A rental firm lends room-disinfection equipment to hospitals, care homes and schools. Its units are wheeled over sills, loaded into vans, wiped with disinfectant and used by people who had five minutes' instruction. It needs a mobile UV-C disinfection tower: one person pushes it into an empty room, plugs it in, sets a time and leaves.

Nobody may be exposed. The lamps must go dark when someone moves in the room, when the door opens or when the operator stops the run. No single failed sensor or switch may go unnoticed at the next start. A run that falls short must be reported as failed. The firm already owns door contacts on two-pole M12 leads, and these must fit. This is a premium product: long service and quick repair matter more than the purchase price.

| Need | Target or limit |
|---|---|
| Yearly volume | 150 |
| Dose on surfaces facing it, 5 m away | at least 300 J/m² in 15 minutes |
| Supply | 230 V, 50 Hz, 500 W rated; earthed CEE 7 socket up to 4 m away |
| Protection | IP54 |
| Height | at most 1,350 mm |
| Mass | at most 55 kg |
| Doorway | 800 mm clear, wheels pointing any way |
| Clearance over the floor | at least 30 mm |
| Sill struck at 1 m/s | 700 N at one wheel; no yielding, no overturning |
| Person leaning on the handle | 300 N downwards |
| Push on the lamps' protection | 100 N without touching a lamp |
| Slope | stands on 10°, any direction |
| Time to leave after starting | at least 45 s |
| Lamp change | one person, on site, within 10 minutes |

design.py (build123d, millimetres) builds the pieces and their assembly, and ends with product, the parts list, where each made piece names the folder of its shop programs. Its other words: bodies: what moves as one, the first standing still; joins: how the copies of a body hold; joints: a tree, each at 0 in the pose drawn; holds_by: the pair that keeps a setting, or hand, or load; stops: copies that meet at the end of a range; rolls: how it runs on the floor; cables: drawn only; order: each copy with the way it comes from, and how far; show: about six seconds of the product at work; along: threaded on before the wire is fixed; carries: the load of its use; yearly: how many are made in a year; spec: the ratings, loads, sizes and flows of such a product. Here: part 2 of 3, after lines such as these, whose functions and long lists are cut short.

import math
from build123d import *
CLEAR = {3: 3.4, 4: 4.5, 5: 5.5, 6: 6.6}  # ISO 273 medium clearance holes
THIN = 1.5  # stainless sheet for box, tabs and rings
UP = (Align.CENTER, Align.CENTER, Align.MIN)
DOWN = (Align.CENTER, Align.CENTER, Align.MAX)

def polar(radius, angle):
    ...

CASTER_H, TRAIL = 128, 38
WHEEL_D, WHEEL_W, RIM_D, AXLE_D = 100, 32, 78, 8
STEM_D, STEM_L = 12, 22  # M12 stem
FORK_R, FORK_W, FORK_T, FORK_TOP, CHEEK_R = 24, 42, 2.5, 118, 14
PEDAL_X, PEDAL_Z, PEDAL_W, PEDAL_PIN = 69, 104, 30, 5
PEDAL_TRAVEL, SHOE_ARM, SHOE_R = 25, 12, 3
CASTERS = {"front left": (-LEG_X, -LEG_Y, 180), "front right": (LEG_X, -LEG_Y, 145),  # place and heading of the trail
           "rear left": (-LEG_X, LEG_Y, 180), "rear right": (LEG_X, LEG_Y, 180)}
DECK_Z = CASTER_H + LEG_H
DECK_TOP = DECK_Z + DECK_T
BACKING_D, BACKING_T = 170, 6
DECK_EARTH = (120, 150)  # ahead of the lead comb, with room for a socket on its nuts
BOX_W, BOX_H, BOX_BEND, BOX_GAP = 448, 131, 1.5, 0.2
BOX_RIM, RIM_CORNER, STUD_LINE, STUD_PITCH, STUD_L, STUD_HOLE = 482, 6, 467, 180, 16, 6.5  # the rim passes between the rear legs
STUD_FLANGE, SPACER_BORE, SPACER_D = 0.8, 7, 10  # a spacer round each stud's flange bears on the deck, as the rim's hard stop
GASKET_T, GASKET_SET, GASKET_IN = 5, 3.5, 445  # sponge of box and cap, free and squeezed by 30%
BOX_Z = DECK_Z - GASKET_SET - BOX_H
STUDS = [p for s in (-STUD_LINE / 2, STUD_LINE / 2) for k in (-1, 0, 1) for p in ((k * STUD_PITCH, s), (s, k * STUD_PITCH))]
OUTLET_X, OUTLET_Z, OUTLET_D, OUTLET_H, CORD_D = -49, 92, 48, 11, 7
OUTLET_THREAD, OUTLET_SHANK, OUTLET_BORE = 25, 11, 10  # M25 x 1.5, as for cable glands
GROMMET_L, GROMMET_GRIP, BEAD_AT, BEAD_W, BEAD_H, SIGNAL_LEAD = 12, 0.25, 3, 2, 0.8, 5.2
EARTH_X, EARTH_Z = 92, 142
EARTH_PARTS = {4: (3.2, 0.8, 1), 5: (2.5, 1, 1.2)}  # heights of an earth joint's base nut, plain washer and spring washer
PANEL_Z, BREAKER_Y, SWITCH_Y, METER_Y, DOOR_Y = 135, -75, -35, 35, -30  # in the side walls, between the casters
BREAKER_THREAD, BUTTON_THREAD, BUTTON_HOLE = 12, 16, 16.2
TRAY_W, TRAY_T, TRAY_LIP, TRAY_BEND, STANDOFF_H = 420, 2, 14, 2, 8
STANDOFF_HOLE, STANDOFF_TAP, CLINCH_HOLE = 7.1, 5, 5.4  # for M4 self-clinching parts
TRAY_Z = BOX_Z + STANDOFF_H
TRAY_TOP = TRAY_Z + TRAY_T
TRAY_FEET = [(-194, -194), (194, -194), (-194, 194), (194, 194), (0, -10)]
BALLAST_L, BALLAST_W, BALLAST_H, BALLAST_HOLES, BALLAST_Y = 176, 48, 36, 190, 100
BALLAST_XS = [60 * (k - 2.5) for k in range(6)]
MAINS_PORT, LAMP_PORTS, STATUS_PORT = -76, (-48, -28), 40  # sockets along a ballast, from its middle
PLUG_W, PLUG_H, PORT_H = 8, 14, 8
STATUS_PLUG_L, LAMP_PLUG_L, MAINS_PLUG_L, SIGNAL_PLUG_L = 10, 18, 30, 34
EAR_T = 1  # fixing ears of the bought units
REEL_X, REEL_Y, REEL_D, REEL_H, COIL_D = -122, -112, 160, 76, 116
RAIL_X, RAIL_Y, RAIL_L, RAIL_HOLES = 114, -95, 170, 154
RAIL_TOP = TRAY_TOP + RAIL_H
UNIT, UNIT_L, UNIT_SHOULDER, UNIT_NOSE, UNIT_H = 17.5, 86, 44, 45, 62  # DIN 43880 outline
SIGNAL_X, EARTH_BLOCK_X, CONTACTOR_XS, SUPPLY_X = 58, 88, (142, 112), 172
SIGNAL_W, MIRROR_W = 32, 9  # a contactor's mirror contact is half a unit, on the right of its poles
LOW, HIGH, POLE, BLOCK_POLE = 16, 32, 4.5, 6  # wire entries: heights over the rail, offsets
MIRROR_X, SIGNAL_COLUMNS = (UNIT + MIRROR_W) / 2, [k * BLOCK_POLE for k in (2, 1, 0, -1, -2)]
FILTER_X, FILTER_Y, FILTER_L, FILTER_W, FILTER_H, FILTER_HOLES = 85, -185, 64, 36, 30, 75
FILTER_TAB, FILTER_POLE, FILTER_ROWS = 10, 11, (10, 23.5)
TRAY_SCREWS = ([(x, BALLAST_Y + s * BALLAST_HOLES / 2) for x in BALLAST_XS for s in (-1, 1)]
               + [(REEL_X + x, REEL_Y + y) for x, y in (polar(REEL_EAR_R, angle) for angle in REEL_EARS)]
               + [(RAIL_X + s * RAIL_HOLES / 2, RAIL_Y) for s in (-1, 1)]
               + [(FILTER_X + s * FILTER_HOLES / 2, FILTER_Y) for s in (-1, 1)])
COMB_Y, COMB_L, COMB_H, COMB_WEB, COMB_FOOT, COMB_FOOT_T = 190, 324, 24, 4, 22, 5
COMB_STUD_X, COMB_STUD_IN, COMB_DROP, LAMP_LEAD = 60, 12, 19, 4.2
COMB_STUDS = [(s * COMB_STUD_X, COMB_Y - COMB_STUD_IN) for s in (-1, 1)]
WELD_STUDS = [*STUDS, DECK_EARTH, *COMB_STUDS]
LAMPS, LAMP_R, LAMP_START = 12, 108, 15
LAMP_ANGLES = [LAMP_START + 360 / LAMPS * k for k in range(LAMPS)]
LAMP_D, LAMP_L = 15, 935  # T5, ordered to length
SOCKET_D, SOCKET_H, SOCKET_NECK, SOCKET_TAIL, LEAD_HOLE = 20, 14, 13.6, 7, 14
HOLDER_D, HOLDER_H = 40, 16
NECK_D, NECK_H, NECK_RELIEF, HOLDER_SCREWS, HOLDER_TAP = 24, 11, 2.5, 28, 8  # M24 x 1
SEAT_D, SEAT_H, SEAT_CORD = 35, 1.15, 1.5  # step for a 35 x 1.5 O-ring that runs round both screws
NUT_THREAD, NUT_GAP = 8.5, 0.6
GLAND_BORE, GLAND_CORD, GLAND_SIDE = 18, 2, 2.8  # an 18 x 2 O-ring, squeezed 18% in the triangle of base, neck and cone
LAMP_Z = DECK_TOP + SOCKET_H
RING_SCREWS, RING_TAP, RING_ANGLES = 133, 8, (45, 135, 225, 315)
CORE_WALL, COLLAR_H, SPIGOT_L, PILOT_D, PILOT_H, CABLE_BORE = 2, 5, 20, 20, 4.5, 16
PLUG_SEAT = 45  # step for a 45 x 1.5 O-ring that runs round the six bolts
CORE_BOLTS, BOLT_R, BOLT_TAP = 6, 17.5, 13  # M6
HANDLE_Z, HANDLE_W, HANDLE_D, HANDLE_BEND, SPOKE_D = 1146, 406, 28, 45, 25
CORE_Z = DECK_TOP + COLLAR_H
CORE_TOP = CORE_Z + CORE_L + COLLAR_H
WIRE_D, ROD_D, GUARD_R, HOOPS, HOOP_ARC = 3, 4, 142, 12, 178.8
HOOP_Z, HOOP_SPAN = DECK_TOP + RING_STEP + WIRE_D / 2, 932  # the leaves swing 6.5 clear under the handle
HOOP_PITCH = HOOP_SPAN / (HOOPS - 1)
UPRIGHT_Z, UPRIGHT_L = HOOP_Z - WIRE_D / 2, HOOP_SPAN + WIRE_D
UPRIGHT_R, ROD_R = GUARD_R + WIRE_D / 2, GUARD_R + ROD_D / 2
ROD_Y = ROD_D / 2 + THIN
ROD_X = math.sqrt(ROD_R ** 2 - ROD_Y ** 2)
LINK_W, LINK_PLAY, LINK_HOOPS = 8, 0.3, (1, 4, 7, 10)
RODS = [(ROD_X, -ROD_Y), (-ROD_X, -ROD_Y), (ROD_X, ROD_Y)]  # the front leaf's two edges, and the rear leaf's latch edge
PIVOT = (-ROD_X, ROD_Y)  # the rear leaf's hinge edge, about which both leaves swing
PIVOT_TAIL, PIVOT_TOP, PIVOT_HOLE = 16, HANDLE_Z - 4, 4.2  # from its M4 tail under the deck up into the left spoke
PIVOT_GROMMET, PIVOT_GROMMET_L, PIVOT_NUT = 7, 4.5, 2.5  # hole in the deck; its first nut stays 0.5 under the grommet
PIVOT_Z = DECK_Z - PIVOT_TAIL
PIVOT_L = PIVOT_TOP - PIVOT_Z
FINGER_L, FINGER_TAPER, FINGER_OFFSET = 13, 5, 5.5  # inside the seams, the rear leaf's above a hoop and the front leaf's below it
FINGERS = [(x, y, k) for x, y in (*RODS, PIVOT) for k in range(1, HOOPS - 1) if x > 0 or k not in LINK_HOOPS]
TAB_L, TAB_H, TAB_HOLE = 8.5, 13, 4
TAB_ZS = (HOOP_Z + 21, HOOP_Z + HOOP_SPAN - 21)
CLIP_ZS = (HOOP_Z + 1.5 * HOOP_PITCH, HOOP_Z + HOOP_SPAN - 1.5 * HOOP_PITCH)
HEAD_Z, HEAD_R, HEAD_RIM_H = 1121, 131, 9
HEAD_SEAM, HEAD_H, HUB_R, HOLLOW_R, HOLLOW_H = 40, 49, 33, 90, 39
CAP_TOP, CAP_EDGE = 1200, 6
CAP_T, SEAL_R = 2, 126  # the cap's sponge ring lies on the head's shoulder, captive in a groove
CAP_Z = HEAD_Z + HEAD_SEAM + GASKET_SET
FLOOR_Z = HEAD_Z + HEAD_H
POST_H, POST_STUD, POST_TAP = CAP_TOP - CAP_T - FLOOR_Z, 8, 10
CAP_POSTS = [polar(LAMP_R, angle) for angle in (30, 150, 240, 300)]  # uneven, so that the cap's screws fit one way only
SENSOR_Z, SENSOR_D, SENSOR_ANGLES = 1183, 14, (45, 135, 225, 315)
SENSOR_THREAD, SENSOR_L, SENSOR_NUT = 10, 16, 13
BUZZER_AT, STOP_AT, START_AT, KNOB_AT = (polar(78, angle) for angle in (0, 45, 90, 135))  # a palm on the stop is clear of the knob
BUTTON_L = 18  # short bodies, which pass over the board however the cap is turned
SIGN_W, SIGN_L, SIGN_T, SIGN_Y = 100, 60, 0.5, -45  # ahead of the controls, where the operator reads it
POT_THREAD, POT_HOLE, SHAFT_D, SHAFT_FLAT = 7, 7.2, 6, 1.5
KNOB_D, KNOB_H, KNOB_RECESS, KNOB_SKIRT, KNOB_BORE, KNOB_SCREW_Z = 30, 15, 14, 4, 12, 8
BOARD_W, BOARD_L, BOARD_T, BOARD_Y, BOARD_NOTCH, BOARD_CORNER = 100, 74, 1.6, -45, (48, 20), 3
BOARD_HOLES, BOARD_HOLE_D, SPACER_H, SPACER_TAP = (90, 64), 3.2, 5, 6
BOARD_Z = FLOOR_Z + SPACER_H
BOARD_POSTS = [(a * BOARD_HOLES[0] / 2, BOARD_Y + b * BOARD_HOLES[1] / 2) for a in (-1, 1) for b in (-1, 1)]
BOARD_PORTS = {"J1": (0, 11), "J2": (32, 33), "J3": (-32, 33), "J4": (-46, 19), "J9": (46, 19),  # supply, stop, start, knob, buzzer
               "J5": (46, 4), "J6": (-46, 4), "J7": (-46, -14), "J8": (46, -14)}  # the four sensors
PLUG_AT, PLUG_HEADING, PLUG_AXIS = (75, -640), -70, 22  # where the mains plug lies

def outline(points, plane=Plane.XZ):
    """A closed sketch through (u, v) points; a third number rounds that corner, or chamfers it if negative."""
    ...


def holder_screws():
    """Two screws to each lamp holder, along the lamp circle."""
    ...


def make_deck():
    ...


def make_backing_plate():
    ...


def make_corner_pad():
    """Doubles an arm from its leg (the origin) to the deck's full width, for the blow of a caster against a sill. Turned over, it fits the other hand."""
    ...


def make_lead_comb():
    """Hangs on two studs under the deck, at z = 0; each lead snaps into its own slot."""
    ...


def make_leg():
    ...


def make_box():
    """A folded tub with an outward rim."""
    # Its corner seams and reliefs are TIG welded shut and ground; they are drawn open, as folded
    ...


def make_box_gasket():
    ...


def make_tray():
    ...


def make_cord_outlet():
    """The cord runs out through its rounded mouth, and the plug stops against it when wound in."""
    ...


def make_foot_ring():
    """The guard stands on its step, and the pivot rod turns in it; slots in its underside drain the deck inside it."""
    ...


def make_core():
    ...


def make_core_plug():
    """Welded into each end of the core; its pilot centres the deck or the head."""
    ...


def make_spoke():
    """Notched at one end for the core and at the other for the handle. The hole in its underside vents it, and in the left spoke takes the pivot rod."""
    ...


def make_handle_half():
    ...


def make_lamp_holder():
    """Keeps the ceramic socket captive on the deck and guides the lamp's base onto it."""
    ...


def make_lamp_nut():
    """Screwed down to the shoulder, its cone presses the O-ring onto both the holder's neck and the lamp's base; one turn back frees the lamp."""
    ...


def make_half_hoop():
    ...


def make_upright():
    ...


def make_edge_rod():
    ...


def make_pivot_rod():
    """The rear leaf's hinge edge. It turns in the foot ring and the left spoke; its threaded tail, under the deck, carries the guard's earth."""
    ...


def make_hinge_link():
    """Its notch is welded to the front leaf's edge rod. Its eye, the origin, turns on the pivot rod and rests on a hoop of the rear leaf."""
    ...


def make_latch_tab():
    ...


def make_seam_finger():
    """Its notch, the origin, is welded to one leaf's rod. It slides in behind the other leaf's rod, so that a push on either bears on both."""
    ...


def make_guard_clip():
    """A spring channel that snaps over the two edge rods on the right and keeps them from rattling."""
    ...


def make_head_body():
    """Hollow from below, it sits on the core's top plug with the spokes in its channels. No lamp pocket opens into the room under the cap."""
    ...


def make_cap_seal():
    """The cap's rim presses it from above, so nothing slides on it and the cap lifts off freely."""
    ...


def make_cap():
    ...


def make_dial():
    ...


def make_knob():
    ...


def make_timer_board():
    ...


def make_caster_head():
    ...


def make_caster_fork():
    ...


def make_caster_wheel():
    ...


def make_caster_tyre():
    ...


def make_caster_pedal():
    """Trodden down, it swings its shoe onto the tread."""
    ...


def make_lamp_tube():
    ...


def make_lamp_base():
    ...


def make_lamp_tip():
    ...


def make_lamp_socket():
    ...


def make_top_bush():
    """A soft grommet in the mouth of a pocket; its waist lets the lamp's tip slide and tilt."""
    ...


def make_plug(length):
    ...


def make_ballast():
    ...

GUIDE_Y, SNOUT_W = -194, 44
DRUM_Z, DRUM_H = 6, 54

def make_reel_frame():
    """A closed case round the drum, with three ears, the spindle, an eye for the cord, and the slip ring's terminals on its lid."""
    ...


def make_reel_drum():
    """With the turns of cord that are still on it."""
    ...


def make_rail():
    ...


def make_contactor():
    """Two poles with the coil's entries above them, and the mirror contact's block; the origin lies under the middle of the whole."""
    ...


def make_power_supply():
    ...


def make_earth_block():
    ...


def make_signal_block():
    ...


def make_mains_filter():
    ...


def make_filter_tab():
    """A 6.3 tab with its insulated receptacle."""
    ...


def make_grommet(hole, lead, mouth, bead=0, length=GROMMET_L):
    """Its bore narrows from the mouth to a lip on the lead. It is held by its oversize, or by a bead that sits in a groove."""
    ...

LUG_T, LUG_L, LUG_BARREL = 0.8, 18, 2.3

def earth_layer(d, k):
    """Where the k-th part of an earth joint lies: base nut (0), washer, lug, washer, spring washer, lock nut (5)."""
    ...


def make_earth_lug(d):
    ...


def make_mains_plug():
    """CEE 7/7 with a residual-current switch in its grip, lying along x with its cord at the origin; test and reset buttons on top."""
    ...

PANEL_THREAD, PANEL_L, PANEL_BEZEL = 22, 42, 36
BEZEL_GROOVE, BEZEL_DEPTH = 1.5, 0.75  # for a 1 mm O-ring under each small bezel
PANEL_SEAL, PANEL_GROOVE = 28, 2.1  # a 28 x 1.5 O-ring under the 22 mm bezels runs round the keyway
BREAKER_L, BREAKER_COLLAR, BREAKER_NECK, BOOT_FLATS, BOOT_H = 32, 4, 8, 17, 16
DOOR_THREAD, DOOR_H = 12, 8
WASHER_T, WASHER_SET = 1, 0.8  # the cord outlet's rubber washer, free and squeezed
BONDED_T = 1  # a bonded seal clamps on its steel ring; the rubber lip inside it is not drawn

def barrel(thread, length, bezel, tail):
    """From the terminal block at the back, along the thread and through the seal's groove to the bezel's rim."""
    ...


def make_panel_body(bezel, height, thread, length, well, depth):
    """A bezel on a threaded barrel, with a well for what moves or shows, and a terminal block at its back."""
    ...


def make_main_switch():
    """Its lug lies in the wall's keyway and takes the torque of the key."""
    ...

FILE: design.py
def make_switch_handle():
    """The lock's plug with the key in it; the key comes out when the switch is off."""
    with BuildPart() as handle:
        Cylinder(5.9, 9, align=UP)
        extrude(outline([(-4, 9), (4, 9), (4, 11), (11, 11, 2), (11, 24, 5), (-11, 24, 5), (-11, 11, 2), (-4, 11)]), 1.5, both=True)
    return handle.part


def make_breaker():
    """Its collar bears on the wall from behind; its neck carries the reset button."""
    with BuildPart() as breaker:
        with Locations((0, 0, -THIN - BREAKER_COLLAR)):
            Box(24, 16, BREAKER_L - BREAKER_COLLAR, align=DOWN)
        with Locations((0, 0, -THIN)):
            Cylinder(BREAKER_THREAD / 2 + BEZEL_GROOVE, BREAKER_COLLAR, align=DOWN)
            Cylinder(BREAKER_THREAD / 2, THIN + BREAKER_NECK, align=UP)
        Cylinder(3, BOOT_H - 3, align=UP)
    return breaker.part


def make_breaker_boot():
    """The breaker's nut, with the soft cover through which the button is pressed."""
    r = BREAKER_THREAD / 2
    with BuildPart() as boot:
        with BuildSketch():
            RegularPolygon(BOOT_FLATS / 2, 6, major_radius=False)
        extrude(amount=5)
        revolve(outline([(0, 0), (r + 1.5, 0), (r + 1.5, BOOT_H, 4), (0, BOOT_H)]), Axis.Z)
        revolve(outline([(0, 0), (r + BEZEL_GROOVE, 0), (r + BEZEL_GROOVE, BEZEL_DEPTH), (r, BEZEL_DEPTH), (r, BOOT_H - 1.5, 2.5), (0, BOOT_H - 1.5)]),
                Axis.Z, mode=Mode.SUBTRACT)
    return boot.part


def make_door_plug():
    """Seals the door socket between runs and leaves its circuit open; for a run the lead of a door contact takes its place."""
    with BuildPart() as plug:
        revolve(outline([(0, 1 - DOOR_H), (DOOR_THREAD / 2, 1 - DOOR_H, -0.5), (DOOR_THREAD / 2, 0), (8, 0), (8, 11, 2), (0, 11)]), Axis.Z)
    return plug.part


def make_start_plunger():
    with BuildPart() as plunger:
        revolve(outline([(0, 0), (5.9, 0), (5.9, 7, 0.8), (0, 7)]), Axis.Z)
    return plunger.part


def make_stop_mushroom():
    with BuildPart() as mushroom:
        revolve(outline([(0, 0), (5.9, 0), (5.9, 14), (14.5, 14), (14.5, 21, 3), (0, 23)]), Axis.Z)
    return mushroom.part


def make_motion_sensor():
    with BuildPart() as sensor:
        revolve(outline([*barrel(SENSOR_THREAD, SENSOR_L, SENSOR_D, 4), (SENSOR_D / 2, 6, 5), (0, 6)]), Axis.Z)
    return sensor.part


def make_sign():
    with BuildPart() as sign:
        with BuildSketch():
            RectangleRounded(SIGN_W, SIGN_L, 4)
        extrude(amount=SIGN_T)
    return sign.part


POT_D, POT_H, POT_BUSH = 17, 10, 7


def make_timer_pot():
    with BuildPart() as pot:
        Cylinder(POT_D / 2, POT_H, align=DOWN)
        Cylinder(POT_THREAD / 2 + BEZEL_GROOVE, BEZEL_DEPTH, align=DOWN, mode=Mode.SUBTRACT)
        Cylinder(POT_THREAD / 2, BEZEL_DEPTH, align=DOWN)
        Cylinder(POT_THREAD / 2, POT_BUSH, align=UP)
        with Locations((0, -POT_D / 2 - 1, -POT_H / 2 - 1)):
            Box(12, 8, 5)
        with Locations((0, 0, POT_BUSH)):
            Hole(2.05, POT_BUSH + 3)
    return pot.part


KNOB_Z = CAP_TOP + THIN + 0.5


def make_timer_shaft():
    top = KNOB_Z + KNOB_BORE - (CAP_TOP - CAP_T)
    with BuildPart() as shaft:
        revolve(outline([(0, -3), (2, -3), (2, POT_BUSH + 0.1), (SHAFT_D / 2 - 0.05, POT_BUSH + 0.1), (SHAFT_D / 2 - 0.05, top, -0.4), (0, top)]), Axis.Z)
        with Locations((0, SHAFT_FLAT + 2, top)):
            Box(SHAFT_D, 4, 7, align=DOWN, mode=Mode.SUBTRACT)
    return shaft.part


# ================================================================ standard parts
def make_cap_screw(d, length):
    head, key = {4: (7, 3), 6: (10, 5)}[d]
    with BuildPart() as screw:
        revolve(outline([(0, -length), (d / 2, -length, -0.1 * d), (d / 2, 0), (head / 2, 0), (head / 2, d, -0.09 * d), (0, d)]), Axis.Z)
        with BuildSketch(Plane.XY.offset(d)):
            RegularPolygon(key / 2, 6, major_radius=False)
        extrude(amount=-0.55 * d, mode=Mode.SUBTRACT)
    return screw.part


def make_button_screw(d, length):
    head, high, key = 1.9 * d, 0.55 * d, {3: 2, 4: 2.5}[d]
    with BuildPart() as screw:
        revolve(outline([(0, -length), (d / 2, -length, -0.12 * d), (d / 2, 0), (head / 2, 0), (head / 2, 0.15 * high),
                         (0.38 * head, 0.7 * high, 0.5 * d), (0.21 * head, high), (0, high)]), Axis.Z)
        with BuildSketch(Plane.XY.offset(high)):
            RegularPolygon(key / 2, 6, major_radius=False)
        extrude(amount=-0.6 * high, mode=Mode.SUBTRACT)
    return screw.part


def make_set_screw(d, length):
    with BuildPart() as screw:
        revolve(outline([(0, -length), (d / 2, -length, -0.12 * d), (d / 2, 0), (0, 0)]), Axis.Z)
        with BuildSketch():
            RegularPolygon(d / 4, 6, major_radius=False)
        extrude(amount=-0.6 * d, mode=Mode.SUBTRACT)
    return screw.part


def make_nut(d, flats, height, collar=0):
    with BuildPart() as nut:
        with BuildSketch():
            RegularPolygon(flats / 2, 6, major_radius=False)
        extrude(amount=height)
        if collar:
            Cylinder(0.46 * flats, height + collar, align=UP)
        Hole(d / 2)
    return nut.part


FLANGE_NUT_D, FLANGE_NUT_RIM, FLANGE_NUT_THREAD, FLANGE_NUT_H = 11.8, 1, 5.5, 7.1  # DIN 6926 M5


def make_flange_nut():
    """Its flange spans the wide hole in the box's rim, and bears over the spacer behind it."""
    with BuildPart() as nut:
        add(make_nut(5, 8, FLANGE_NUT_THREAD, FLANGE_NUT_H - FLANGE_NUT_THREAD))
        Cylinder(FLANGE_NUT_D / 2, FLANGE_NUT_RIM, align=UP)
        Hole(2.5)
    return nut.part


def make_weld_stud():
    with BuildPart() as stud:
        revolve(outline([(0, 0), (3.25, 0), (3.25, STUD_FLANGE), (2.5, STUD_FLANGE), (2.5, STUD_L, -0.5), (0, STUD_L)]), Axis.Z)
    return stud.part


WELD_NUT_W, WELD_NUT_H = 7, 3.5  # DIN 928 M4


def make_weld_nut():
    with BuildPart() as nut:
        Box(WELD_NUT_W, WELD_NUT_W, WELD_NUT_H, align=UP)
        fillet(nut.edges().filter_by(Axis.Z), 0.6)
        Hole(2)
    return nut.part


def make_sleeve(bore, outside, height):
    with BuildPart() as sleeve:
        Cylinder(outside / 2, height, align=UP)
        Hole(bore / 2)
    return sleeve.part


def make_standoff():
    """Blind, so that the box's floor stays closed."""
    with BuildPart() as standoff:
        Cylinder(STANDOFF_HOLE / 2, STANDOFF_H, align=UP)
        with Locations((0, 0, STANDOFF_H)):
            Hole(2, STANDOFF_TAP)
    return standoff.part


def make_clinch_nut():
    with BuildPart() as nut:
        Cylinder(3.95, 2, align=UP)
        Cylinder(CLINCH_HOLE / 2, 0.9, align=DOWN)
        Hole(2)
    return nut.part


def make_hex_spacer(d, flats, height, stud, tapped):
    with BuildPart() as spacer:
        with BuildSketch():
            RegularPolygon(flats / 2, 6, major_radius=False)
        extrude(amount=height)
        Cylinder(d / 2, stud, align=DOWN)
        with Locations((0, 0, height)):
            Hole(d / 2, tapped)
    return spacer.part


def make_o_ring(bore, cord):
    with BuildPart() as ring:
        Torus((bore + cord) / 2, cord / 2)
    return ring.part


if __name__ == "__main__":
    over = Rot(180, 0, 0)
    outward, to_left, to_front, to_rear = Rot(0, 90, 0), Rot(0, -90, 0), Rot(90, 0, 0), Rot(-90, 0, 0)
    quarters, halves = (0, 90, 180, 270), (180, 0)
    casters = [Pos(x, y, 0) * Rot(0, 0, heading) for x, y, heading in CASTERS.values()]
    seats = [Rot(0, 0, angle) * Pos(LAMP_R, 0, 0) for angle in LAMP_ANGLES]
    bolts = [polar(BOLT_R, 360 / CORE_BOLTS * k) for k in range(CORE_BOLTS)]
    sensors = [Rot(0, 0, angle) * Pos(HEAD_R, 0, SENSOR_Z) * outward for angle in SENSOR_ANGLES]
    outlet_at = Pos(OUTLET_X, -BOX_W / 2, OUTLET_Z) * to_front
    in_groove, on_washer, squeezed = Pos(0, 0, BEZEL_DEPTH / 2), Pos(0, 0, WASHER_SET), Pos(0, 0, (WASHER_SET - WASHER_T) / 2)
    earth_at = Pos(EARTH_X, -BOX_W / 2, EARTH_Z) * to_front
    breaker_at, switch_at, meter_at = (Pos(-BOX_W / 2, y, PANEL_Z) * to_left for y in (BREAKER_Y, SWITCH_Y, METER_Y))
    door_at = Pos(BOX_W / 2, DOOR_Y, PANEL_Z) * outward
    pads = [Pos(x, y, DECK_Z - BACKING_T * (x * y > 0)) * Rot(0, 0, 180 * (x < 0)) * Rot(180 * (x * y < 0), 0, 0) for x, y, _ in CASTERS.values()]
    deck_earth_at = Pos(*DECK_EARTH, DECK_Z - STUD_FLANGE) * over * Rot(0, 0, 90)
    m4_earths = box_earth_at, guard_earth_at = earth_at * Pos(0, 0, -THIN) * over, Pos(*PIVOT, DECK_Z - PIVOT_NUT) * over * Rot(0, 0, 90)
    stop_at, start_at, knob_at, buzzer_at = (Pos(*at, CAP_TOP) for at in (STOP_AT, START_AT, KNOB_AT, BUZZER_AT))
    fingers = [Pos(x, y, HOOP_Z + k * HOOP_PITCH + math.copysign(FINGER_OFFSET, y)) * Rot(0, 0, 180 * (x < 0)) * Rot(180 * (x * y > 0), 0, 0)
               for x, y, k in FINGERS]
    ballast_top = TRAY_TOP + BALLAST_H
    sensor_nut_seat = HEAD_R - math.sqrt((HEAD_R - CAP_T) ** 2 - (SENSOR_NUT / math.sqrt(3)) ** 2)

    leg, pad, stud, plug, spoke, handle = make_leg(), make_corner_pad(), make_weld_stud(), make_core_plug(), make_spoke(), make_handle_half()
    caster_head, fork, wheel, tyre, pedal = make_caster_head(), make_caster_fork(), make_caster_wheel(), make_caster_tyre(), make_caster_pedal()
    socket, holder, lamp_nut, bush = make_lamp_socket(), make_lamp_holder(), make_lamp_nut(), make_top_bush()
    lamp_tube, lamp_base, lamp_tip = make_lamp_tube(), make_lamp_base(), make_lamp_tip()
    holder_seal, core_seal, panel_seal = (make_o_ring(d, SEAT_CORD) for d in (SEAT_D, PLUG_SEAT, PANEL_SEAL))
    lamp_seal, gland_z = make_o_ring(GLAND_BORE, GLAND_CORD), DECK_TOP + HOLDER_H + NECK_H + GLAND_SIDE * (1 - math.sqrt(0.5))
    hoop, upright, rod, link, tab, clip = make_half_hoop(), make_upright(), make_edge_rod(), make_hinge_link(), make_latch_tab(), make_guard_clip()
    finger, weld_nut, ballast, contactor = make_seam_finger(), make_weld_nut(), make_ballast(), make_contactor()
    status_plug, lamp_plug, ballast_plug = (make_plug(length) for length in (STATUS_PLUG_L, LAMP_PLUG_L, MAINS_PLUG_L))
    standoff, clinch, sensor = make_standoff(), make_clinch_nut(), make_motion_sensor()
    spacer, post = make_hex_spacer(3, 5, SPACER_H, 5, 4.2), make_hex_spacer(4, 7, POST_H, POST_STUD, POST_TAP)
    m4x10, m4x12, m6x16, m6x20 = make_cap_screw(4, 10), make_cap_screw(4, 12), make_cap_screw(6, 16), make_cap_screw(6, 20)
    button_m3x5, button_m4x6, button_m4x10 = (make_button_screw(*size) for size in ((3, 5), (4, 6), (4, 10)))
    m4_nut, m4_lock, m5_lock, flange_nut = make_nut(4, 7, 3.2), make_nut(4, 7, 3.2, 1.8), make_nut(5, 8, 4.7, 1.5), make_flange_nut()
    m4_washer, m5_washer, m4_lug = make_sleeve(4.3, 9, EARTH_PARTS[4][1]), make_sleeve(5.3, 10, EARTH_PARTS[5][1]), make_earth_lug(4)
    m4_spring, m5_spring = make_sleeve(4.3, 9, EARTH_PARTS[4][2]), make_sleeve(5.3, 11, EARTH_PARTS[5][2])  # conical; drawn pressed flat
    rim_spacer, bonded_seal = make_sleeve(SPACER_BORE, SPACER_D, GASKET_SET), make_sleeve(4.1, 7.2, BONDED_T)
    filter_tab, grommet = make_filter_tab(), make_grommet(CABLE_BORE, SIGNAL_LEAD, 9)
    sensor_seal, button_seal = (make_o_ring(d + 0.5, 1) for d in (SENSOR_THREAD, BUTTON_THREAD))
    sensor_nut, button_nut, panel_nut = make_nut(SENSOR_THREAD, SENSOR_NUT, 2.5), make_nut(BUTTON_THREAD, 19, 3), make_nut(PANEL_THREAD, 26, 3)

    assembly = Compound(children=[
        Pos(0, 0, DECK_Z) * make_deck(),  # Deck-1
        Pos(0, 0, DECK_Z - BACKING_T) * make_backing_plate(),  # Backing plate-1
        *[at * Pos(0, 0, CASTER_H) * leg for at in casters],  # Leg
        *[at * pad for at in pads],  # Corner pad
        *[Pos(*at, DECK_Z) * over * stud for at in WELD_STUDS],  # Weld stud
        Pos(0, COMB_Y, DECK_Z) * make_lead_comb(),  # Lead comb-1
        *[Pos(*at, DECK_Z - COMB_FOOT_T) * over * m5_lock for at in COMB_STUDS],  # Comb nut
        *[at * caster_head for at in casters],  # Caster head
        *[at * fork for at in casters],  # Caster fork
        *[at * Pos(TRAIL, 0, WHEEL_D / 2) * wheel for at in casters],  # Caster wheel
        *[at * Pos(TRAIL, 0, WHEEL_D / 2) * tyre for at in casters],  # Caster tyre
        *[at * Pos(PEDAL_X, 0, PEDAL_Z) * pedal for at in casters],  # Caster pedal
        Pos(0, 0, DECK_TOP) * make_foot_ring(),  # Foot ring-1
        *[Pos(*polar(RING_SCREWS, a), DECK_Z) * over * bonded_seal for a in RING_ANGLES],  # Bonded seal
        *[Pos(*polar(RING_SCREWS, a), DECK_Z - BONDED_T) * over * m4x12 for a in RING_ANGLES],  # Ring screw
        *[at * Pos(0, 0, DECK_TOP) * socket for at in seats],  # Lamp socket
        *[at * Pos(0, 0, DECK_TOP + SEAT_H / 2) * holder_seal for at in seats],  # Holder seal
        *[at * Pos(0, 0, DECK_TOP) * holder for at in seats],  # Lamp holder
        *[Pos(*at, DECK_Z) * over * m4x10 for at in holder_screws()],  # Holder screw
        *[at * Pos(0, 0, gland_z) * lamp_seal for at in seats],  # Lamp seal
        *[at * Pos(0, 0, DECK_TOP + HOLDER_H) * lamp_nut for at in seats],  # Lamp nut
        *[at * Pos(0, 0, LAMP_Z) * lamp_base for at in seats],  # Lamp base
        *[at * Pos(0, 0, LAMP_Z) * lamp_tube for at in seats],  # Lamp tube
        *[at * Pos(0, 0, LAMP_Z + LAMP_L) * over * lamp_tip for at in seats],  # Lamp tip
        Pos(0, 0, CORE_Z) * make_core(),  # Core-1
        *[at * plug for at in (Pos(0, 0, DECK_TOP), Pos(0, 0, CORE_TOP) * over)],  # Core plug
        *[Pos(0, 0, z) * core_seal for z in (DECK_TOP + SEAT_H / 2, CORE_TOP - SEAT_H / 2)],  # Core seal
        *[Pos(0, 0, HANDLE_Z) * Rot(0, 0, a) * spoke for a in quarters],  # Spoke
        *[Pos(0, 0, HANDLE_Z) * Rot(0, 0, a) * handle for a in halves],  # Handle half
        *[Pos(*at, DECK_Z - BACKING_T) * over * m6x20 for at in bolts],  # Column bolt
        *[at * grommet for at in (Pos(0, 0, DECK_Z - BACKING_T) * over, Pos(0, 0, CORE_TOP + PILOT_H))],  # Core grommet
        Pos(0, 0, HEAD_Z) * make_head_body(),  # Head body-1
        *[Pos(*at, FLOOR_Z) * m6x16 for at in bolts],  # Head bolt
        *[at * Pos(0, 0, HEAD_Z) * bush for at in seats],  # Top bush
        *[Pos(*at, FLOOR_Z) * spacer for at in BOARD_POSTS],  # Board spacer
        Pos(0, BOARD_Y, BOARD_Z) * make_timer_board(),  # Timer board-1
        *[Pos(*at, BOARD_Z + BOARD_T) * button_m3x5 for at in BOARD_POSTS],  # Board screw
        *[Pos(*at, FLOOR_Z) * post for at in CAP_POSTS],  # Cap post
        Pos(0, 0, HEAD_Z + HEAD_SEAM) * make_cap_seal(),  # Cap seal-1
        Pos(0, 0, CAP_Z) * make_cap(),  # Cap-1
        *[Pos(*at, CAP_TOP) * bonded_seal for at in CAP_POSTS],  # Cap washer
        *[Pos(*at, CAP_TOP + BONDED_T) * button_m4x10 for at in CAP_POSTS],  # Cap screw
        *[at * sensor for at in sensors],  # Motion sensor
        *[at * Pos(0, 0, -0.05) * in_groove * sensor_seal for at in sensors],  # Sensor seal
        *[at * Pos(0, 0, -sensor_nut_seat) * over * Rot(0, 0, 90) * sensor_nut for at in sensors],  # Sensor nut
        stop_at * make_panel_body(22, 3, BUTTON_THREAD, BUTTON_L, 12, 12),  # Stop switch-1
        stop_at * Pos(0, 0, -5) * make_stop_mushroom(),  # Stop mushroom-1
        start_at * make_panel_body(21, 2, BUTTON_THREAD, BUTTON_L, 12, 8),  # Start switch-1
        start_at * Pos(0, 0, -4) * make_start_plunger(),  # Start plunger-1
        buzzer_at * make_panel_body(21, 3, BUTTON_THREAD, BUTTON_L, 6, 2),  # Buzzer-1
        *[at * Pos(0, 0, -wall) * over * button_nut for at, wall in ((stop_at, CAP_T), (start_at, CAP_T), (buzzer_at, CAP_T), (door_at, THIN))],  # Button nut
        *[at * in_groove * button_seal for at in (stop_at, start_at, buzzer_at, door_at)],  # Button seal
        knob_at * Pos(0, 0, -CAP_T) * over * in_groove * make_o_ring(POT_THREAD + 0.5, 1),  # Pot seal-1
        knob_at * Pos(0, 0, -CAP_T) * make_timer_pot(),  # Timer pot-1
        knob_at * Pos(0, 0, -CAP_T) * make_timer_shaft(),  # Timer shaft-1
        knob_at * make_dial(),  # Dial-1
        Pos(0, SIGN_Y, CAP_TOP) * make_sign(),  # Sign-1
        knob_at * Pos(0, 0, THIN) * make_nut(POT_THREAD, 10, 2),  # Pot nut-1
        Pos(*KNOB_AT, KNOB_Z) * make_knob(),  # Knob-1
        Pos(KNOB_AT[0], KNOB_AT[1] + SHAFT_FLAT + 12, KNOB_Z + KNOB_SCREW_Z) * to_rear * make_set_screw(4, 12),  # Knob screw-1
        *[Pos(0, 0, HOOP_Z + k * HOOP_PITCH) * Rot(0, 0, a + 90 - HOOP_ARC / 2) * hoop for a in halves for k in range(HOOPS)],  # Half hoop
        *[Pos(*polar(UPRIGHT_R, a + 180), UPRIGHT_Z) * upright for a in LAMP_ANGLES],  # Upright
        *[Pos(*at, UPRIGHT_Z) * rod for at in RODS],  # Edge rod
        Pos(*PIVOT, PIVOT_Z) * make_pivot_rod(),  # Pivot rod-1
        Pos(*PIVOT, DECK_Z) * over * make_grommet(PIVOT_GROMMET, ROD_D - 2 * GROMMET_GRIP, CLEAR[4], length=PIVOT_GROMMET_L),  # Pivot grommet-1
        *[at * Pos(0, 0, -THIN / 2) * finger for at in fingers],  # Seam finger
        *[Pos(ROD_X, y, z) * to_front * tab for y in (0, THIN) for z in TAB_ZS],  # Latch tab
        *[Pos(ROD_X + TAB_L, -THIN, z) * to_front * m4x10 for z in TAB_ZS],  # Latch screw
        *[Pos(ROD_X + TAB_L, THIN, z) * to_rear * weld_nut for z in TAB_ZS],  # Latch nut
        *[Pos(*PIVOT, HOOP_Z + k * HOOP_PITCH + WIRE_D / 2) * Rot(0, 0, 180) * link for k in LINK_HOOPS],  # Hinge link
        *[Pos(ROD_X, 0, z) * clip for z in CLIP_ZS],  # Guard clip
        Pos(0, 0, BOX_Z) * make_box(),  # Box-1
        Pos(0, 0, DECK_Z - GASKET_SET) * make_box_gasket(),  # Box gasket-1
        *[Pos(*at, DECK_Z - GASKET_SET) * rim_spacer for at in STUDS],  # Rim spacer
        *[Pos(*at, BOX_Z + BOX_H - THIN) * over * flange_nut for at in STUDS],  # Box nut
        *[Pos(*at, BOX_Z) * standoff for at in TRAY_FEET],  # Standoff
        Pos(0, 0, TRAY_Z) * make_tray(),  # Tray-1
        *[Pos(*at, TRAY_Z) * over * clinch for at in TRAY_SCREWS],  # Clinch nut
        *[Pos(*at, TRAY_TOP) * button_m4x6 for at in TRAY_FEET],  # Tray screw
        *[Pos(*at, TRAY_TOP + EAR_T) * button_m4x6 for at in TRAY_SCREWS],  # Unit screw
        *[Pos(x, BALLAST_Y, TRAY_TOP) * ballast for x in BALLAST_XS],  # Ballast
        *[Pos(x, BALLAST_Y + y, ballast_top) * lamp_plug for x in BALLAST_XS for y in LAMP_PORTS],  # Lamp plug
        *[Pos(x, BALLAST_Y + MAINS_PORT, ballast_top) * ballast_plug for x in BALLAST_XS],  # Ballast plug
        *[Pos(x, BALLAST_Y + STATUS_PORT, ballast_top) * status_plug for x in BALLAST_XS],  # Status plug
        Pos(REEL_X, REEL_Y, TRAY_TOP) * make_reel_frame(),  # Reel frame-1
        Pos(REEL_X, REEL_Y, TRAY_TOP + DRUM_Z) * make_reel_drum(),  # Reel drum-1
        Pos(RAIL_X, RAIL_Y, TRAY_TOP) * make_rail(),  # Rail-1
        Pos(SIGNAL_X, RAIL_Y, RAIL_TOP) * make_signal_block(),  # Signal block-1
        Pos(SIGNAL_X, RAIL_Y, RAIL_TOP + UNIT_SHOULDER) * Rot(0, 0, 90) * make_plug(SIGNAL_PLUG_L),  # Signal plug-1
        Pos(EARTH_BLOCK_X, RAIL_Y, RAIL_TOP) * make_earth_block(),  # Earth block-1
        *[Pos(x + MIRROR_W / 2, RAIL_Y, RAIL_TOP) * contactor for x in CONTACTOR_XS],  # Contactor
        Pos(SUPPLY_X, RAIL_Y, RAIL_TOP) * make_power_supply(),  # Power supply-1
        Pos(FILTER_X, FILTER_Y, TRAY_TOP) * make_mains_filter(),  # Mains filter-1
        *[Pos(FILTER_X + way * FILTER_L / 2, FILTER_Y + s * FILTER_POLE, TRAY_TOP + z) * Rot(0, 0, 90 - 90 * way) * filter_tab
          for way, z in ((-1, FILTER_ROWS[1]), (1, FILTER_ROWS[0]), (1, FILTER_ROWS[1])) for s in (-1, 1)],  # Filter tab
        Pos(EARTH_BLOCK_X, FILTER_Y + FILTER_W / 2, TRAY_TOP + FILTER_ROWS[1]) * Rot(0, 0, 90) * filter_tab,  # Filter tab-7
        outlet_at * on_washer * make_cord_outlet(),  # Cord outlet-1
        outlet_at * squeezed * make_sleeve(OUTLET_THREAD, 34, WASHER_T),  # Outlet seal-1
        outlet_at * on_washer * Pos(0, 0, -OUTLET_SHANK) * over * make_grommet(OUTLET_BORE, CORD_D, 8, BEAD_H),  # Cord wiper-1
        outlet_at * Pos(0, 0, -THIN) * over * make_nut(OUTLET_THREAD, 32, 6),  # Outlet nut-1
        earth_at * Pos(0, 0, BONDED_T) * make_button_screw(4, 16),  # Earth screw-1
        earth_at * bonded_seal,  # Bonded seal-5
        *[at * m4_nut for at in m4_earths],  # Earth nut
        *[at * Pos(0, 0, earth_layer(4, k)) * m4_washer for k in (1, 3) for at in m4_earths],  # Earth washer
        box_earth_at * Pos(0, 0, earth_layer(4, 2)) * m4_lug,  # Box earth lug-1
        guard_earth_at * Pos(0, 0, earth_layer(4, 2)) * m4_lug,  # Guard earth lug-1
        *[at * Pos(0, 0, earth_layer(4, 4)) * m4_spring for at in m4_earths],  # Earth spring washer
        *[at * Pos(0, 0, earth_layer(4, 5)) * m4_lock for at in m4_earths],  # Earth lock nut
        deck_earth_at * make_nut(5, 8, EARTH_PARTS[5][0]),  # Deck base nut-1
        *[deck_earth_at * Pos(0, 0, earth_layer(5, k)) * m5_washer for k in (1, 3)],  # Deck earth washer
        deck_earth_at * Pos(0, 0, earth_layer(5, 2)) * make_earth_lug(5),  # Deck earth lug-1
        deck_earth_at * Pos(0, 0, earth_layer(5, 4)) * m5_spring,  # Deck spring washer-1
        deck_earth_at * Pos(0, 0, earth_layer(5, 5)) * m5_lock,  # Deck earth nut-1
        switch_at * make_main_switch(),  # Main switch-1
        switch_at * Pos(0, 0, -4) * make_switch_handle(),  # Main switch handle-1
        meter_at * make_panel_body(PANEL_BEZEL, 8, PANEL_THREAD, PANEL_L, 22, 1),  # Hour meter-1
        *[at * Pos(0, 0, -THIN) * over * panel_nut for at in (switch_at, meter_at)],  # Panel nut
        *[at * Pos(0, 0, SEAT_H / 2) * panel_seal for at in (switch_at, meter_at)],  # Panel seal
        breaker_at * make_breaker(),  # Breaker-1
        breaker_at * in_groove * make_o_ring(BREAKER_THREAD + 0.5, 1),  # Breaker seal-1
        breaker_at * make_breaker_boot(),  # Breaker boot-1
        door_at * make_panel_body(21, DOOR_H, BUTTON_THREAD, BUTTON_L, DOOR_THREAD, DOOR_H),  # Door socket-1
        door_at * Pos(0, 0, DOOR_H) * make_door_plug(),  # Door plug-1
        Pos(*PLUG_AT, PLUG_AXIS) * Rot(0, 0, PLUG_HEADING) * make_mains_plug(),  # Mains plug-1
    ])

# ================================================================ wiring but for the cord
def wire(d, colour, *corners):
    """A lead along straight runs, with a bend of a little over three diameters at each corner."""
    points, radius = [Vector(c) for c in corners], 3.2 * d
    ways = [(b - a).normalized() for a, b in zip(points, points[1:])]
    through = [(points[0], ways[0])]
    for corner, before, after in zip(points[1:], ways, ways[1:]):
        cut = radius * math.tan(math.radians(before.get_angle(after)) / 2)
        through += [(corner - before * cut, before), (corner + after * cut, after)]
    through.append((points[-1], ways[-1]))
    apart = [b for a, b in zip([None, *through], through) if a is None or (b[0] - a[0]).length > 0.1]
    return {"d": d, "finish": f"{colour} plastic", "through": [["frame", tuple(p), tuple(way)] for p, way in apart]}


CORE_WIRE, COIL_WIRE, LOOP_LEAD, FINE_LEAD = 2.6, 1.8, 5.5, 2.4
FRONT, REAR = RAIL_Y - UNIT_L / 2 + 4, RAIL_Y + UNIT_L / 2 - 4  # the floors of the rail units' wire entries
LOW_Z, HIGH_Z, REEL_Z, PLUG_TOP = RAIL_TOP + LOW, RAIL_TOP + HIGH, TRAY_TOP + REEL_H - 6, TRAY_TOP + BALLAST_H + PLUG_H
MAINS_Y, PANEL_X, FEED_Z = BALLAST_Y + MAINS_PORT, PANEL_L - BOX_W / 2, PLUG_TOP + 20
COMB_Z, COMB_AHEAD, LOOP_Y = DECK_Z - COMB_DROP, COMB_Y - 30, COMB_Y + 22  # the leads run back under the deck, and turn behind the comb


def mains_cord():
    tail = Vector(*polar(1, PLUG_HEADING))
    way = [((REEL_X + COIL_D / 2, REEL_Y + 12, OUTLET_Z), (0.25, -1, 0)), ((OUTLET_X, GUIDE_Y + 8, OUTLET_Z), (0, -1, 0)),
           ((OUTLET_X, -BOX_W / 2 - OUTLET_H, OUTLET_Z), (0, -1, 0)), ((-32, -320, 52), (0.28, -1, -0.7)),
           ((8, -445, CORD_D / 2), (0.35, -1, 0)), ((40, -545, CORD_D / 2), tuple(tail)), ((*PLUG_AT, PLUG_AXIS), tuple(tail))]
    return {"d": CORD_D, "finish": "black rubber", "through": [["frame", p, d] for p, d in way]}


def power_wiring():
    filter_end, (first, second) = FILTER_L / 2 + FILTER_TAB, CONTACTOR_XS
    tabs, reel, upper, lower = THIN + BREAKER_L - BOX_W / 2, REEL_X - 30, PANEL_Z + 3, PANEL_Z - 3
    leads = [wire(CORE_WIRE, "brown", (reel, REEL_Y - 5, REEL_Z), (reel - 20, REEL_Y - 5, REEL_Z), (reel - 20, BREAKER_Y - 4, PANEL_Z),
                  (tabs, BREAKER_Y - 4, PANEL_Z)),
             wire(CORE_WIRE, "brown", (tabs, BREAKER_Y + 4, PANEL_Z), (reel - 20, BREAKER_Y + 4, PANEL_Z), (reel - 20, SWITCH_Y - 4, upper),
                  (PANEL_X, SWITCH_Y - 4, upper)),
             wire(CORE_WIRE, "blue", (reel, REEL_Y + 5, REEL_Z), (reel - 10, REEL_Y + 5, REEL_Z), (reel - 10, SWITCH_Y + 4, upper),
                  (PANEL_X, SWITCH_Y + 4, upper))]
    for s, colour in ((-1, "brown"), (1, "blue")):  # live and neutral
        drop, across = FILTER_X - filter_end - 21 + 9 * s, SWITCH_Y + 4 * s
        y, z = FILTER_Y + s * FILTER_POLE, TRAY_TOP + FILTER_ROWS[0]
        leads.append(wire(CORE_WIRE, colour, (PANEL_X, across, lower), (drop, across, lower), (drop, across, LOW_Z), (drop, y, LOW_Z),
                          (FILTER_X - filter_end, y, LOW_Z)))
        x = SUPPLY_X - s * POLE
        leads.append(wire(CORE_WIRE, colour, (FILTER_X + filter_end, y, z), (x, y, z), (x, FRONT - 28, z), (x, FRONT - 9, LOW_Z), (x, FRONT, LOW_Z)))
        a, b = first - s * POLE, second - s * POLE
        leads.append(wire(CORE_WIRE, colour, (FILTER_X + filter_end, y, LOW_Z), (a, y, LOW_Z), (a, FRONT, LOW_Z)))
        over_z, back, ahead = RAIL_TOP + UNIT_H + 8, REAR + 25, FRONT - 18
        leads.append(wire(CORE_WIRE, colour, (a, REAR, LOW_Z), (a, back, LOW_Z), (a, back, over_z), (b, ahead, over_z), (b, ahead, LOW_Z), (b, FRONT, LOW_Z)))
        leads.append(ballast_feed(colour, b, 10 - 2 * s))
    for a, b in zip(BALLAST_XS, BALLAST_XS[1:]):
        leads.append(wire(LOOP_LEAD, "grey", (b - 8, MAINS_Y, PLUG_TOP), (b - 8, MAINS_Y, FEED_Z), (a + 8, MAINS_Y, FEED_Z), (a + 8, MAINS_Y, PLUG_TOP)))
    x = BALLAST_XS[0] - 8
    leads.append(wire(LOOP_LEAD, "grey", (x, MAINS_Y, PLUG_TOP), (x, METER_Y, PANEL_Z), (PANEL_X, METER_Y, PANEL_Z)))
    return leads


def ballast_feed(colour, x, entry):
    end = BALLAST_XS[-1] + entry
    return wire(CORE_WIRE, colour, (x, REAR, LOW_Z), (x, REAR + 34, LOW_Z), (x, REAR + 34, FEED_Z), (end, MAINS_Y, FEED_Z), (end, MAINS_Y, PLUG_TOP))


def earth_wiring():
    left, middle, right = (EARTH_BLOCK_X + k * BLOCK_POLE for k in (-1, 0, 1))
    ahead, back = FRONT - 18, REAR + 34
    m4_lug, m5_lug = (earth_layer(d, 2) + LUG_BARREL for d in (4, 5))
    wall_y, deck_z, guard_z = THIN - BOX_W / 2 + m4_lug, DECK_Z - STUD_FLANGE - m5_lug, DECK_Z - PIVOT_NUT - m4_lug
    (x, y), loop, under_leads = DECK_EARTH, (-ROD_X, -70), COMB_Z - 8  # the guard's lead follows the pivot rod's turn in a loop
    return [ballast_feed("green", right, 4), *(wire(CORE_WIRE, "green", *way) for way in (
        [(REEL_X + 30, REEL_Y, REEL_Z), (-30, REEL_Y, REEL_Z), (-30, ahead, REEL_Z), (left, ahead, REEL_Z), (left, ahead, LOW_Z), (left, FRONT, LOW_Z)],
        [(middle, FRONT, LOW_Z), (middle, FILTER_Y + FILTER_W / 2 + FILTER_TAB, LOW_Z)],
        [(EARTH_X + LUG_L, wall_y, EARTH_Z), (EARTH_X + 34, wall_y, EARTH_Z), (EARTH_X + 34, FILTER_Y, EARTH_Z), (right, ahead, EARTH_Z),
         (right, ahead, LOW_Z), (right, FRONT, LOW_Z)],
        [(-ROD_X, ROD_Y - LUG_L, guard_z), (*loop, guard_z), (*loop, under_leads), (left, back, under_leads), (left, back, LOW_Z), (left, REAR, LOW_Z)],
        [(x, y - LUG_L, deck_z), (x, 0, deck_z), (x, 0, 146), (middle, back, 146), (middle, back, LOW_Z), (middle, REAR, LOW_Z)]))]


def lamp_wiring():
    """Each ballast feeds one lamp of the front half and the one behind it; the loop from the comb lies over that ballast."""
    leads, low = [], COMB_Z - 28
    for middle, angle in zip(BALLAST_XS, LAMP_ANGLES[LAMPS // 2 - 1::-1]):
        (x, y), out = polar(LAMP_R, angle), math.copysign(POLE, middle)
        for way, slot, port in (([(x, -y), (x - 2 * out, y)], middle - out, LAMP_PORTS[0]), ([(x, y)], middle + out, LAMP_PORTS[1])):
            leads.append(wire(LAMP_LEAD, "white", (*way[0], DECK_TOP - SOCKET_TAIL), *((*at, COMB_Z) for at in way), (slot, COMB_AHEAD, COMB_Z),
                              (slot, LOOP_Y, COMB_Z), (slot, LOOP_Y, low), (slot, BALLAST_Y + port, low), (slot, BALLAST_Y + port, PLUG_TOP)))
    return leads


def terminal_wiring():
    """The 12 V cores that end on the signal block: coils, supply, door socket, and the two loops that report back."""
    leads, columns = [], [SIGNAL_X + x for x in SIGNAL_COLUMNS]
    for k, x in enumerate(x + s * POLE for x in (*CONTACTOR_XS[::-1], SUPPLY_X) for s in (-1, 1)):
        y, level, end, z = REAR + (11, 17)[k // 3], HIGH_Z + 13 + 4 * (k % 3), columns[k % 3], (HIGH_Z, LOW_Z)[k // 3]
        leads.append(wire(COIL_WIRE, ("red", "black")[k % 2], (x, REAR, HIGH_Z), (x, y, HIGH_Z), (x, y, level), (end, y, level), (end, y, z), (end, REAR, z)))
    door, end, level = BOX_W / 2 - BUTTON_L, columns[3], PANEL_Z + 3
    for y, z in ((DOOR_Y - 3, HIGH_Z), (DOOR_Y + 3, LOW_Z)):  # from the stop button to the door socket, and back to the coils
        leads.append(wire(COIL_WIRE, "red", (door, y, level), (end, y, level), (end, y, z), (end, REAR, z)))
    mirrors, ahead, back = [x + MIRROR_X for x in CONTACTOR_XS[::-1]], FRONT - 11, REAR + 32
    for k, (x, end) in enumerate(zip(mirrors, columns)):  # through both mirror contacts
        level = HIGH_Z + 13 + 4 * k
        leads.append(wire(COIL_WIRE, "yellow", (x, FRONT, HIGH_Z), (x, ahead, HIGH_Z), (x, ahead, level), (end, ahead, level), (end, ahead, HIGH_Z),
                          (end, FRONT, HIGH_Z)))
    leads.append(wire(COIL_WIRE, "yellow", (mirrors[0], REAR, HIGH_Z), *((x, back, HIGH_Z) for x in mirrors), (mirrors[1], REAR, HIGH_Z)))
    y, top, low, end, pin = BALLAST_Y + STATUS_PORT, PLUG_TOP + 10, TRAY_TOP + 6, columns[4], STATUS_PLUG_L / 4
    for a, b in zip(BALLAST_XS, BALLAST_XS[1:]):  # through the six ballasts' lamp contacts
        leads.append(wire(COIL_WIRE, "orange", (a + pin, y, PLUG_TOP), (a + pin, y, top), (b - pin, y, top), (b - pin, y, PLUG_TOP)))
    for way, across, z in ((1, REAR + 42, LOW_Z), (-1, REAR + 48, HIGH_Z)):
        x, side = way * (BALLAST_XS[-1] + pin), way * (BALLAST_XS[-1] + BALLAST_W / 2 + 6)
        leads.append(wire(COIL_WIRE, "orange", (x, y, PLUG_TOP), (x, y, top), (side, y, top), (side, y, low), (side, across, low), (end, across, low),
                          (end, across, z), (end, REAR, z)))
    return leads


def control_wiring():
    board_top = BOARD_Z + BOARD_T
    leads = [wire(SIGNAL_LEAD, "grey", (SIGNAL_X, RAIL_Y, RAIL_TOP + UNIT_SHOULDER + PLUG_H), (SIGNAL_X, RAIL_Y, 142), (0, 45, 142), (0, LOOP_Y, COMB_Z - 37),
                  (0, LOOP_Y, COMB_Z), (0, 0, COMB_Z), (0, 0, board_top + 3.5), (0, BOARD_Y + BOARD_L / 2 - BOARD_NOTCH[1], board_top + 3.5))]
    level, floor, roof = board_top + 2, FLOOR_Z + 2, CAP_TOP - CAP_T - POT_H / 2 - 1

    def to_side(port, run, *way):
        x, y = BOARD_PORTS[port]
        return wire(FINE_LEAD, "grey", *way, *((math.copysign(BOARD_W / 2 + out, x), BOARD_Y + y, level) for out in (run, 0)))

    for port, angle in zip(("J5", "J6", "J7", "J8"), SENSOR_ANGLES):
        x, y = polar(HEAD_R - SENSOR_L - 10, angle)
        past_buttons = [(x, 35, SENSOR_Z), (math.copysign(95, x), 5, SENSOR_Z)] if y > 0 else []
        leads.append(to_side(port, 45 if y > 0 else 14, (*polar(HEAD_R - SENSOR_L, angle), SENSOR_Z), (x, y, SENSOR_Z), *past_buttons))
    for port, at in (("J2", STOP_AT), ("J3", START_AT)):
        x, edge = BOARD_PORTS[port][0], BOARD_Y + BOARD_L / 2
        leads.append(wire(FINE_LEAD, "grey", (*at, CAP_TOP - BUTTON_L), (*at, floor), (x, edge + 35, floor), (x, edge + 12, level), (x, edge, level)))
    leads.append(to_side("J9", 24, (*BUZZER_AT, CAP_TOP - BUTTON_L), (*BUZZER_AT, floor)))
    x, y = KNOB_AT
    leads.append(to_side("J4", 20, (x, y - POT_D / 2 - 5, roof), (x, y - 28, roof)))
    return leads


# ================================================================ product
def copies(name, count, first=1):
    return [f"{name}-{k}" for k in range(first, first + count)]


def put(names, way=None, travel=None):
    step = {"put": [names] if isinstance(names, str) else names}
    return step | ({"from": way, "travel": travel} if way else {})


def radial(angle, way=1):
    return [*polar(way, angle), 0]


def thread(male, d, pitch, z0, z1):
    return {"male": male, "d": d, "pitch": pitch, "from": [0, 0, z0], "to": [0, 0, z1]}


def made(name, material, finish, **more):
    return {name: {"folder": name.lower().replace(" ", "_"), "material": material, "finish": finish, **more}}


def bought(name, sold_as, material=None, finish=None, grams=None, *threads):
    words = {"bought": sold_as, "material": material, "finish": finish, "grams": grams, "threads": list(threads)}
    return {name: {key: value for key, value in words.items() if value}}


STAINLESS, TURNED, ALUMINIUM, STEEL, NYLON = "stainless steel 304", "stainless steel 303", "aluminium 6061-T6", "steel DC01", "PA6-GF30 V0"
BRIGHT, BLUE, GREY, BLACK = "stainless steel", "#1c36a8 anodised", "light grey plastic", "black plastic"
CASTER = "swivel caster with brake, 100 x 32 rubber wheel, M12 stem, 70 kg"
LAMP = f"UV-C lamp T5 x {LAMP_L}, 38 W 350 mA, 254 nm ozone-free, four-pin, with splinter sleeve"
REEL = "spring cord reel in a closed case, with slip rings, ratchet and strain relief clamp, 5 m 3 x 1 mm2, 250 V 10 A"
FILTER = "mains filter 250 V 6 A with insulated tabs"
MAIN_SWITCH = "key-operated main switch 22 mm with locating lug, two-pole, 250 V 10 A, IP65"
STOP_BUTTON = "emergency stop switch 16 mm, short body, latching, normally closed, 30 V 2 A, IP65"
START_BUTTON = "push button switch 16 mm, short body, with ring LED, 30 V 2 A, IP65"
POT = "potentiometer 10k linear with 15 detents, sealed, 6 mm shaft"
BONDED = "bonded sealing washer M4, stainless ring with FKM lip"
SIGN = (f"laser-marked sign {SIGN_W} x {SIGN_L} x {SIGN_T} with adhesive back: SEARCH THE ROOM BEFORE EACH START. "
        "DO NOT PUSH WHILE BRAKED, OR SIDEWAYS OVER A SILL.")
ABOVE, BELOW, AHEAD, BEHIND, LEFT, RIGHT = [0, 0, 1], [0, 0, -1], [0, -1, 0], [0, 1, 0], [-1, 0, 0], [1, 0, 0]
EACH_LAMP, EACH_CASTER = range(1, LAMPS + 1), list(enumerate(CASTERS.items(), 1))
RAIL_UNITS = ["Signal block-1", "Earth block-1", "Contactor-1", "Contactor-2", "Power supply-1"]


def caster_joints():
    for k, (name, (x, y, heading)) in EACH_CASTER:
        def behind(length, z):
            return [x + polar(length, heading)[0], y + polar(length, heading)[1], z]

        yield {"name": f"{name} swivel", "type": "hinge", "on": "frame", "moves": f"{name} fork", "at": behind(0, FORK_TOP), "axis": ABOVE}
        yield {"name": f"{name} wheel", "type": "hinge", "on": f"{name} fork", "moves": f"{name} wheel", "at": behind(TRAIL, WHEEL_D / 2),
               "axis": radial(heading + 90)}
        yield {"name": f"{name} brake", "type": "hinge", "on": f"{name} fork", "moves": f"{name} pedal", "at": behind(PEDAL_X, PEDAL_Z),
               "axis": radial(heading + 90), "range": [0, PEDAL_TRAVEL], "holds_by": [f"Caster pedal-{k}", f"Caster fork-{k}"]}


def guard_half(k):
    """Hoops, uprights, latch and hinge rod, and tabs of the front (0) or rear (1) leaf."""
    return copies("Half hoop", HOOPS, 1 + k * HOOPS), copies("Upright", LAMPS // 2, 1 + k * LAMPS // 2), list(ROD_AT)[2 * k:2 * k + 2], copies("Latch tab", 2, 1 + 2 * k)


def fingers_on(rod):
    return [f"Seam finger-{n}" for n, (x, y, _) in enumerate(FINGERS, 1) if (x, y) == ROD_AT[rod]]


LINKS, ROD_AT = copies("Hinge link", len(LINK_HOOPS)), dict(zip([*copies("Edge rod", len(RODS)), "Pivot rod-1"], [*RODS, PIVOT]))


def guard_steps(k, side):
    """The hinge's links go onto the pivot rod before the rear leaf's hoops are welded on."""
    hoops, uprights, (latch_rod, hinge_rod), tabs = guard_half(k)
    links = [put(LINKS, ABOVE, PIVOT_L)] if k == 1 else []
    return [put(hinge_rod), *links, put(hoops, RIGHT, 30), put([*uprights, latch_rod], [0, side, 0], 30), put(tabs, [0, -side, 0], 20),
            put(fingers_on(hinge_rod), RIGHT, 20), put(fingers_on(latch_rod), LEFT, 20)]


def earth_steps(way, *parts):
    return [put(part, way, 20) for part in parts]


GUARD_WELDS = [[a, b, "weld"] for hoops, uprights, rods, tabs in map(guard_half, (0, 1))  # resistance welds
               for a, b in [*((u, h) for h in hoops for u in uprights + rods), *((t, rods[0]) for t in tabs)]]

product = {
    "name": "Mobile UV-C room disinfection tower",
    "yearly": 150,
    "pieces": {
        **made("Deck", STAINLESS, BRIGHT), **made("Backing plate", STAINLESS, BRIGHT), **made("Leg", STAINLESS, BRIGHT),
        **made("Corner pad", STAINLESS, BRIGHT), **made("Lead comb", "PA12", GREY),
        **made("Box", STAINLESS, BRIGHT), **made("Box gasket", "foam", "grey rubber"), **made("Tray", "aluminium 5052-H32", "aluminium"),
        **made("Cord outlet", "acetal (POM)", BLACK, threads=[thread(True, OUTLET_THREAD, 1.5, -2.5, -OUTLET_SHANK)]), **made("Foot ring", ALUMINIUM, BLUE),
        **made("Core", STAINLESS, BRIGHT), **made("Core plug", STAINLESS, BRIGHT), **made("Spoke", STAINLESS, BRIGHT),
        **made("Handle half", STAINLESS, BRIGHT),
        **made("Lamp holder", TURNED, BRIGHT, threads=[thread(True, NECK_D, 1, HOLDER_H + NECK_RELIEF, HOLDER_H + NECK_H)]),
        **made("Lamp nut", "brass C360", "nickel", threads=[thread(False, NECK_D, 1, 0, NUT_THREAD)]),
        **made("Half hoop", STAINLESS, BRIGHT), **made("Upright", STAINLESS, BRIGHT), **made("Edge rod", STAINLESS, BRIGHT),
        **made("Latch tab", STAINLESS, BRIGHT), **made("Seam finger", STAINLESS, BRIGHT), **made("Hinge link", STAINLESS, BRIGHT),
        **made("Pivot rod", STAINLESS, BRIGHT, threads=[thread(True, ROD_D, 0.7, 0, PIVOT_TAIL)]),
        **made("Guard clip", "stainless spring steel 301", BRIGHT, flexible=True),
        **made("Head body", ALUMINIUM, BLUE), **made("Cap", "aluminium 5052-H32", BLUE), **made("Dial", STAINLESS, BRIGHT),
        **made("Knob", ALUMINIUM, "black anodised"), **made("Timer board", "FR4", "green"), **made("Cap seal", "foam", "grey rubber"),
        **bought("Caster head", CASTER, STEEL, "zinc steel", 120, thread(True, STEM_D, 1.75, CASTER_H, CASTER_H + STEM_L)),
        **bought("Caster fork", CASTER, STEEL, "zinc steel", 290), **bought("Caster pedal", CASTER, STEEL, "zinc steel", 45),
        **bought("Caster wheel", CASTER, "PP", BLACK, 90), **bought("Caster tyre", CASTER, "rubber NR", "#2e2e30 rubber", 100),
        **bought("Lamp tube", LAMP, "glass", "#eef8ff plastic", 95), **bought("Lamp base", LAMP, "ceramic", "white plastic", 12),
        **bought("Lamp tip", LAMP, "ceramic", "white plastic", 11),
        **bought("Lamp socket", "ceramic four-pin lamp socket G10q, 600 V 2 A, with PTFE lead", "ceramic", "white plastic", 14),
        **bought("Top bush", "push-in lamp grommet for a 24 mm hole and an 18.5 mm lamp end", "silicone", "white rubber"),
        **bought("Holder seal", "ORING 35x1.5", "rubber FKM"), **bought("Lamp seal", "ORING 18x2", "rubber FKM"),
        **bought("Core seal", "ORING 45x1.5", "rubber FKM"),
        **bought("Ballast", "electronic ballast 230 V for 2 x 38 W UV-C lamps, set to 37 W and 340 mA each, with an isolated contact that is closed while both lamps burn",
                 "aluminium 5052-H32", "aluminium", 560),
        **bought("Status plug", "keyed plug, 2 poles, 160 V 4 A", NYLON, "green plastic", 2),
        **bought("Lamp plug", "keyed plug, 4 poles, 600 V 4 A", NYLON, "orange plastic", 4),
        **bought("Ballast plug", "keyed loop-through plug, 3 poles, 250 V 10 A", NYLON, BLACK, 8),
        **bought("Signal plug", "keyed plug, 8 poles, 160 V 4 A", NYLON, "green plastic", 7),
        **bought("Reel frame", REEL, NYLON, BLACK, 480), **bought("Reel drum", REEL, NYLON, "dark grey plastic", 900),
        **bought("Rail", "DIN rail TH 35 x 7.5, 170 long", STEEL, "zinc steel", 57),
        **bought("Breaker", "thermal circuit breaker (resettable fuse) 250 V 6 A, push to reset, neck M12 x 1", NYLON, BLACK, 25,
                 thread(True, BREAKER_THREAD, 1, -THIN, BREAKER_NECK)),
        **bought("Breaker boot", "nut M12 x 1 with clear splash cover, IP64", "PVC", "clear", 4, thread(False, BREAKER_THREAD, 1, BEZEL_DEPTH, BREAKER_NECK + 2)),
        **bought("Breaker seal", "ORING 12.5x1", "silicone"),
        **bought("Door socket", "panel socket M12, two-pole, 60 V 4 A, IP67", "brass C360", "nickel", 16,
                 thread(True, BUTTON_THREAD, 1, 0, 8 - BUTTON_L), thread(False, DOOR_THREAD, 1, DOOR_H, 0)),
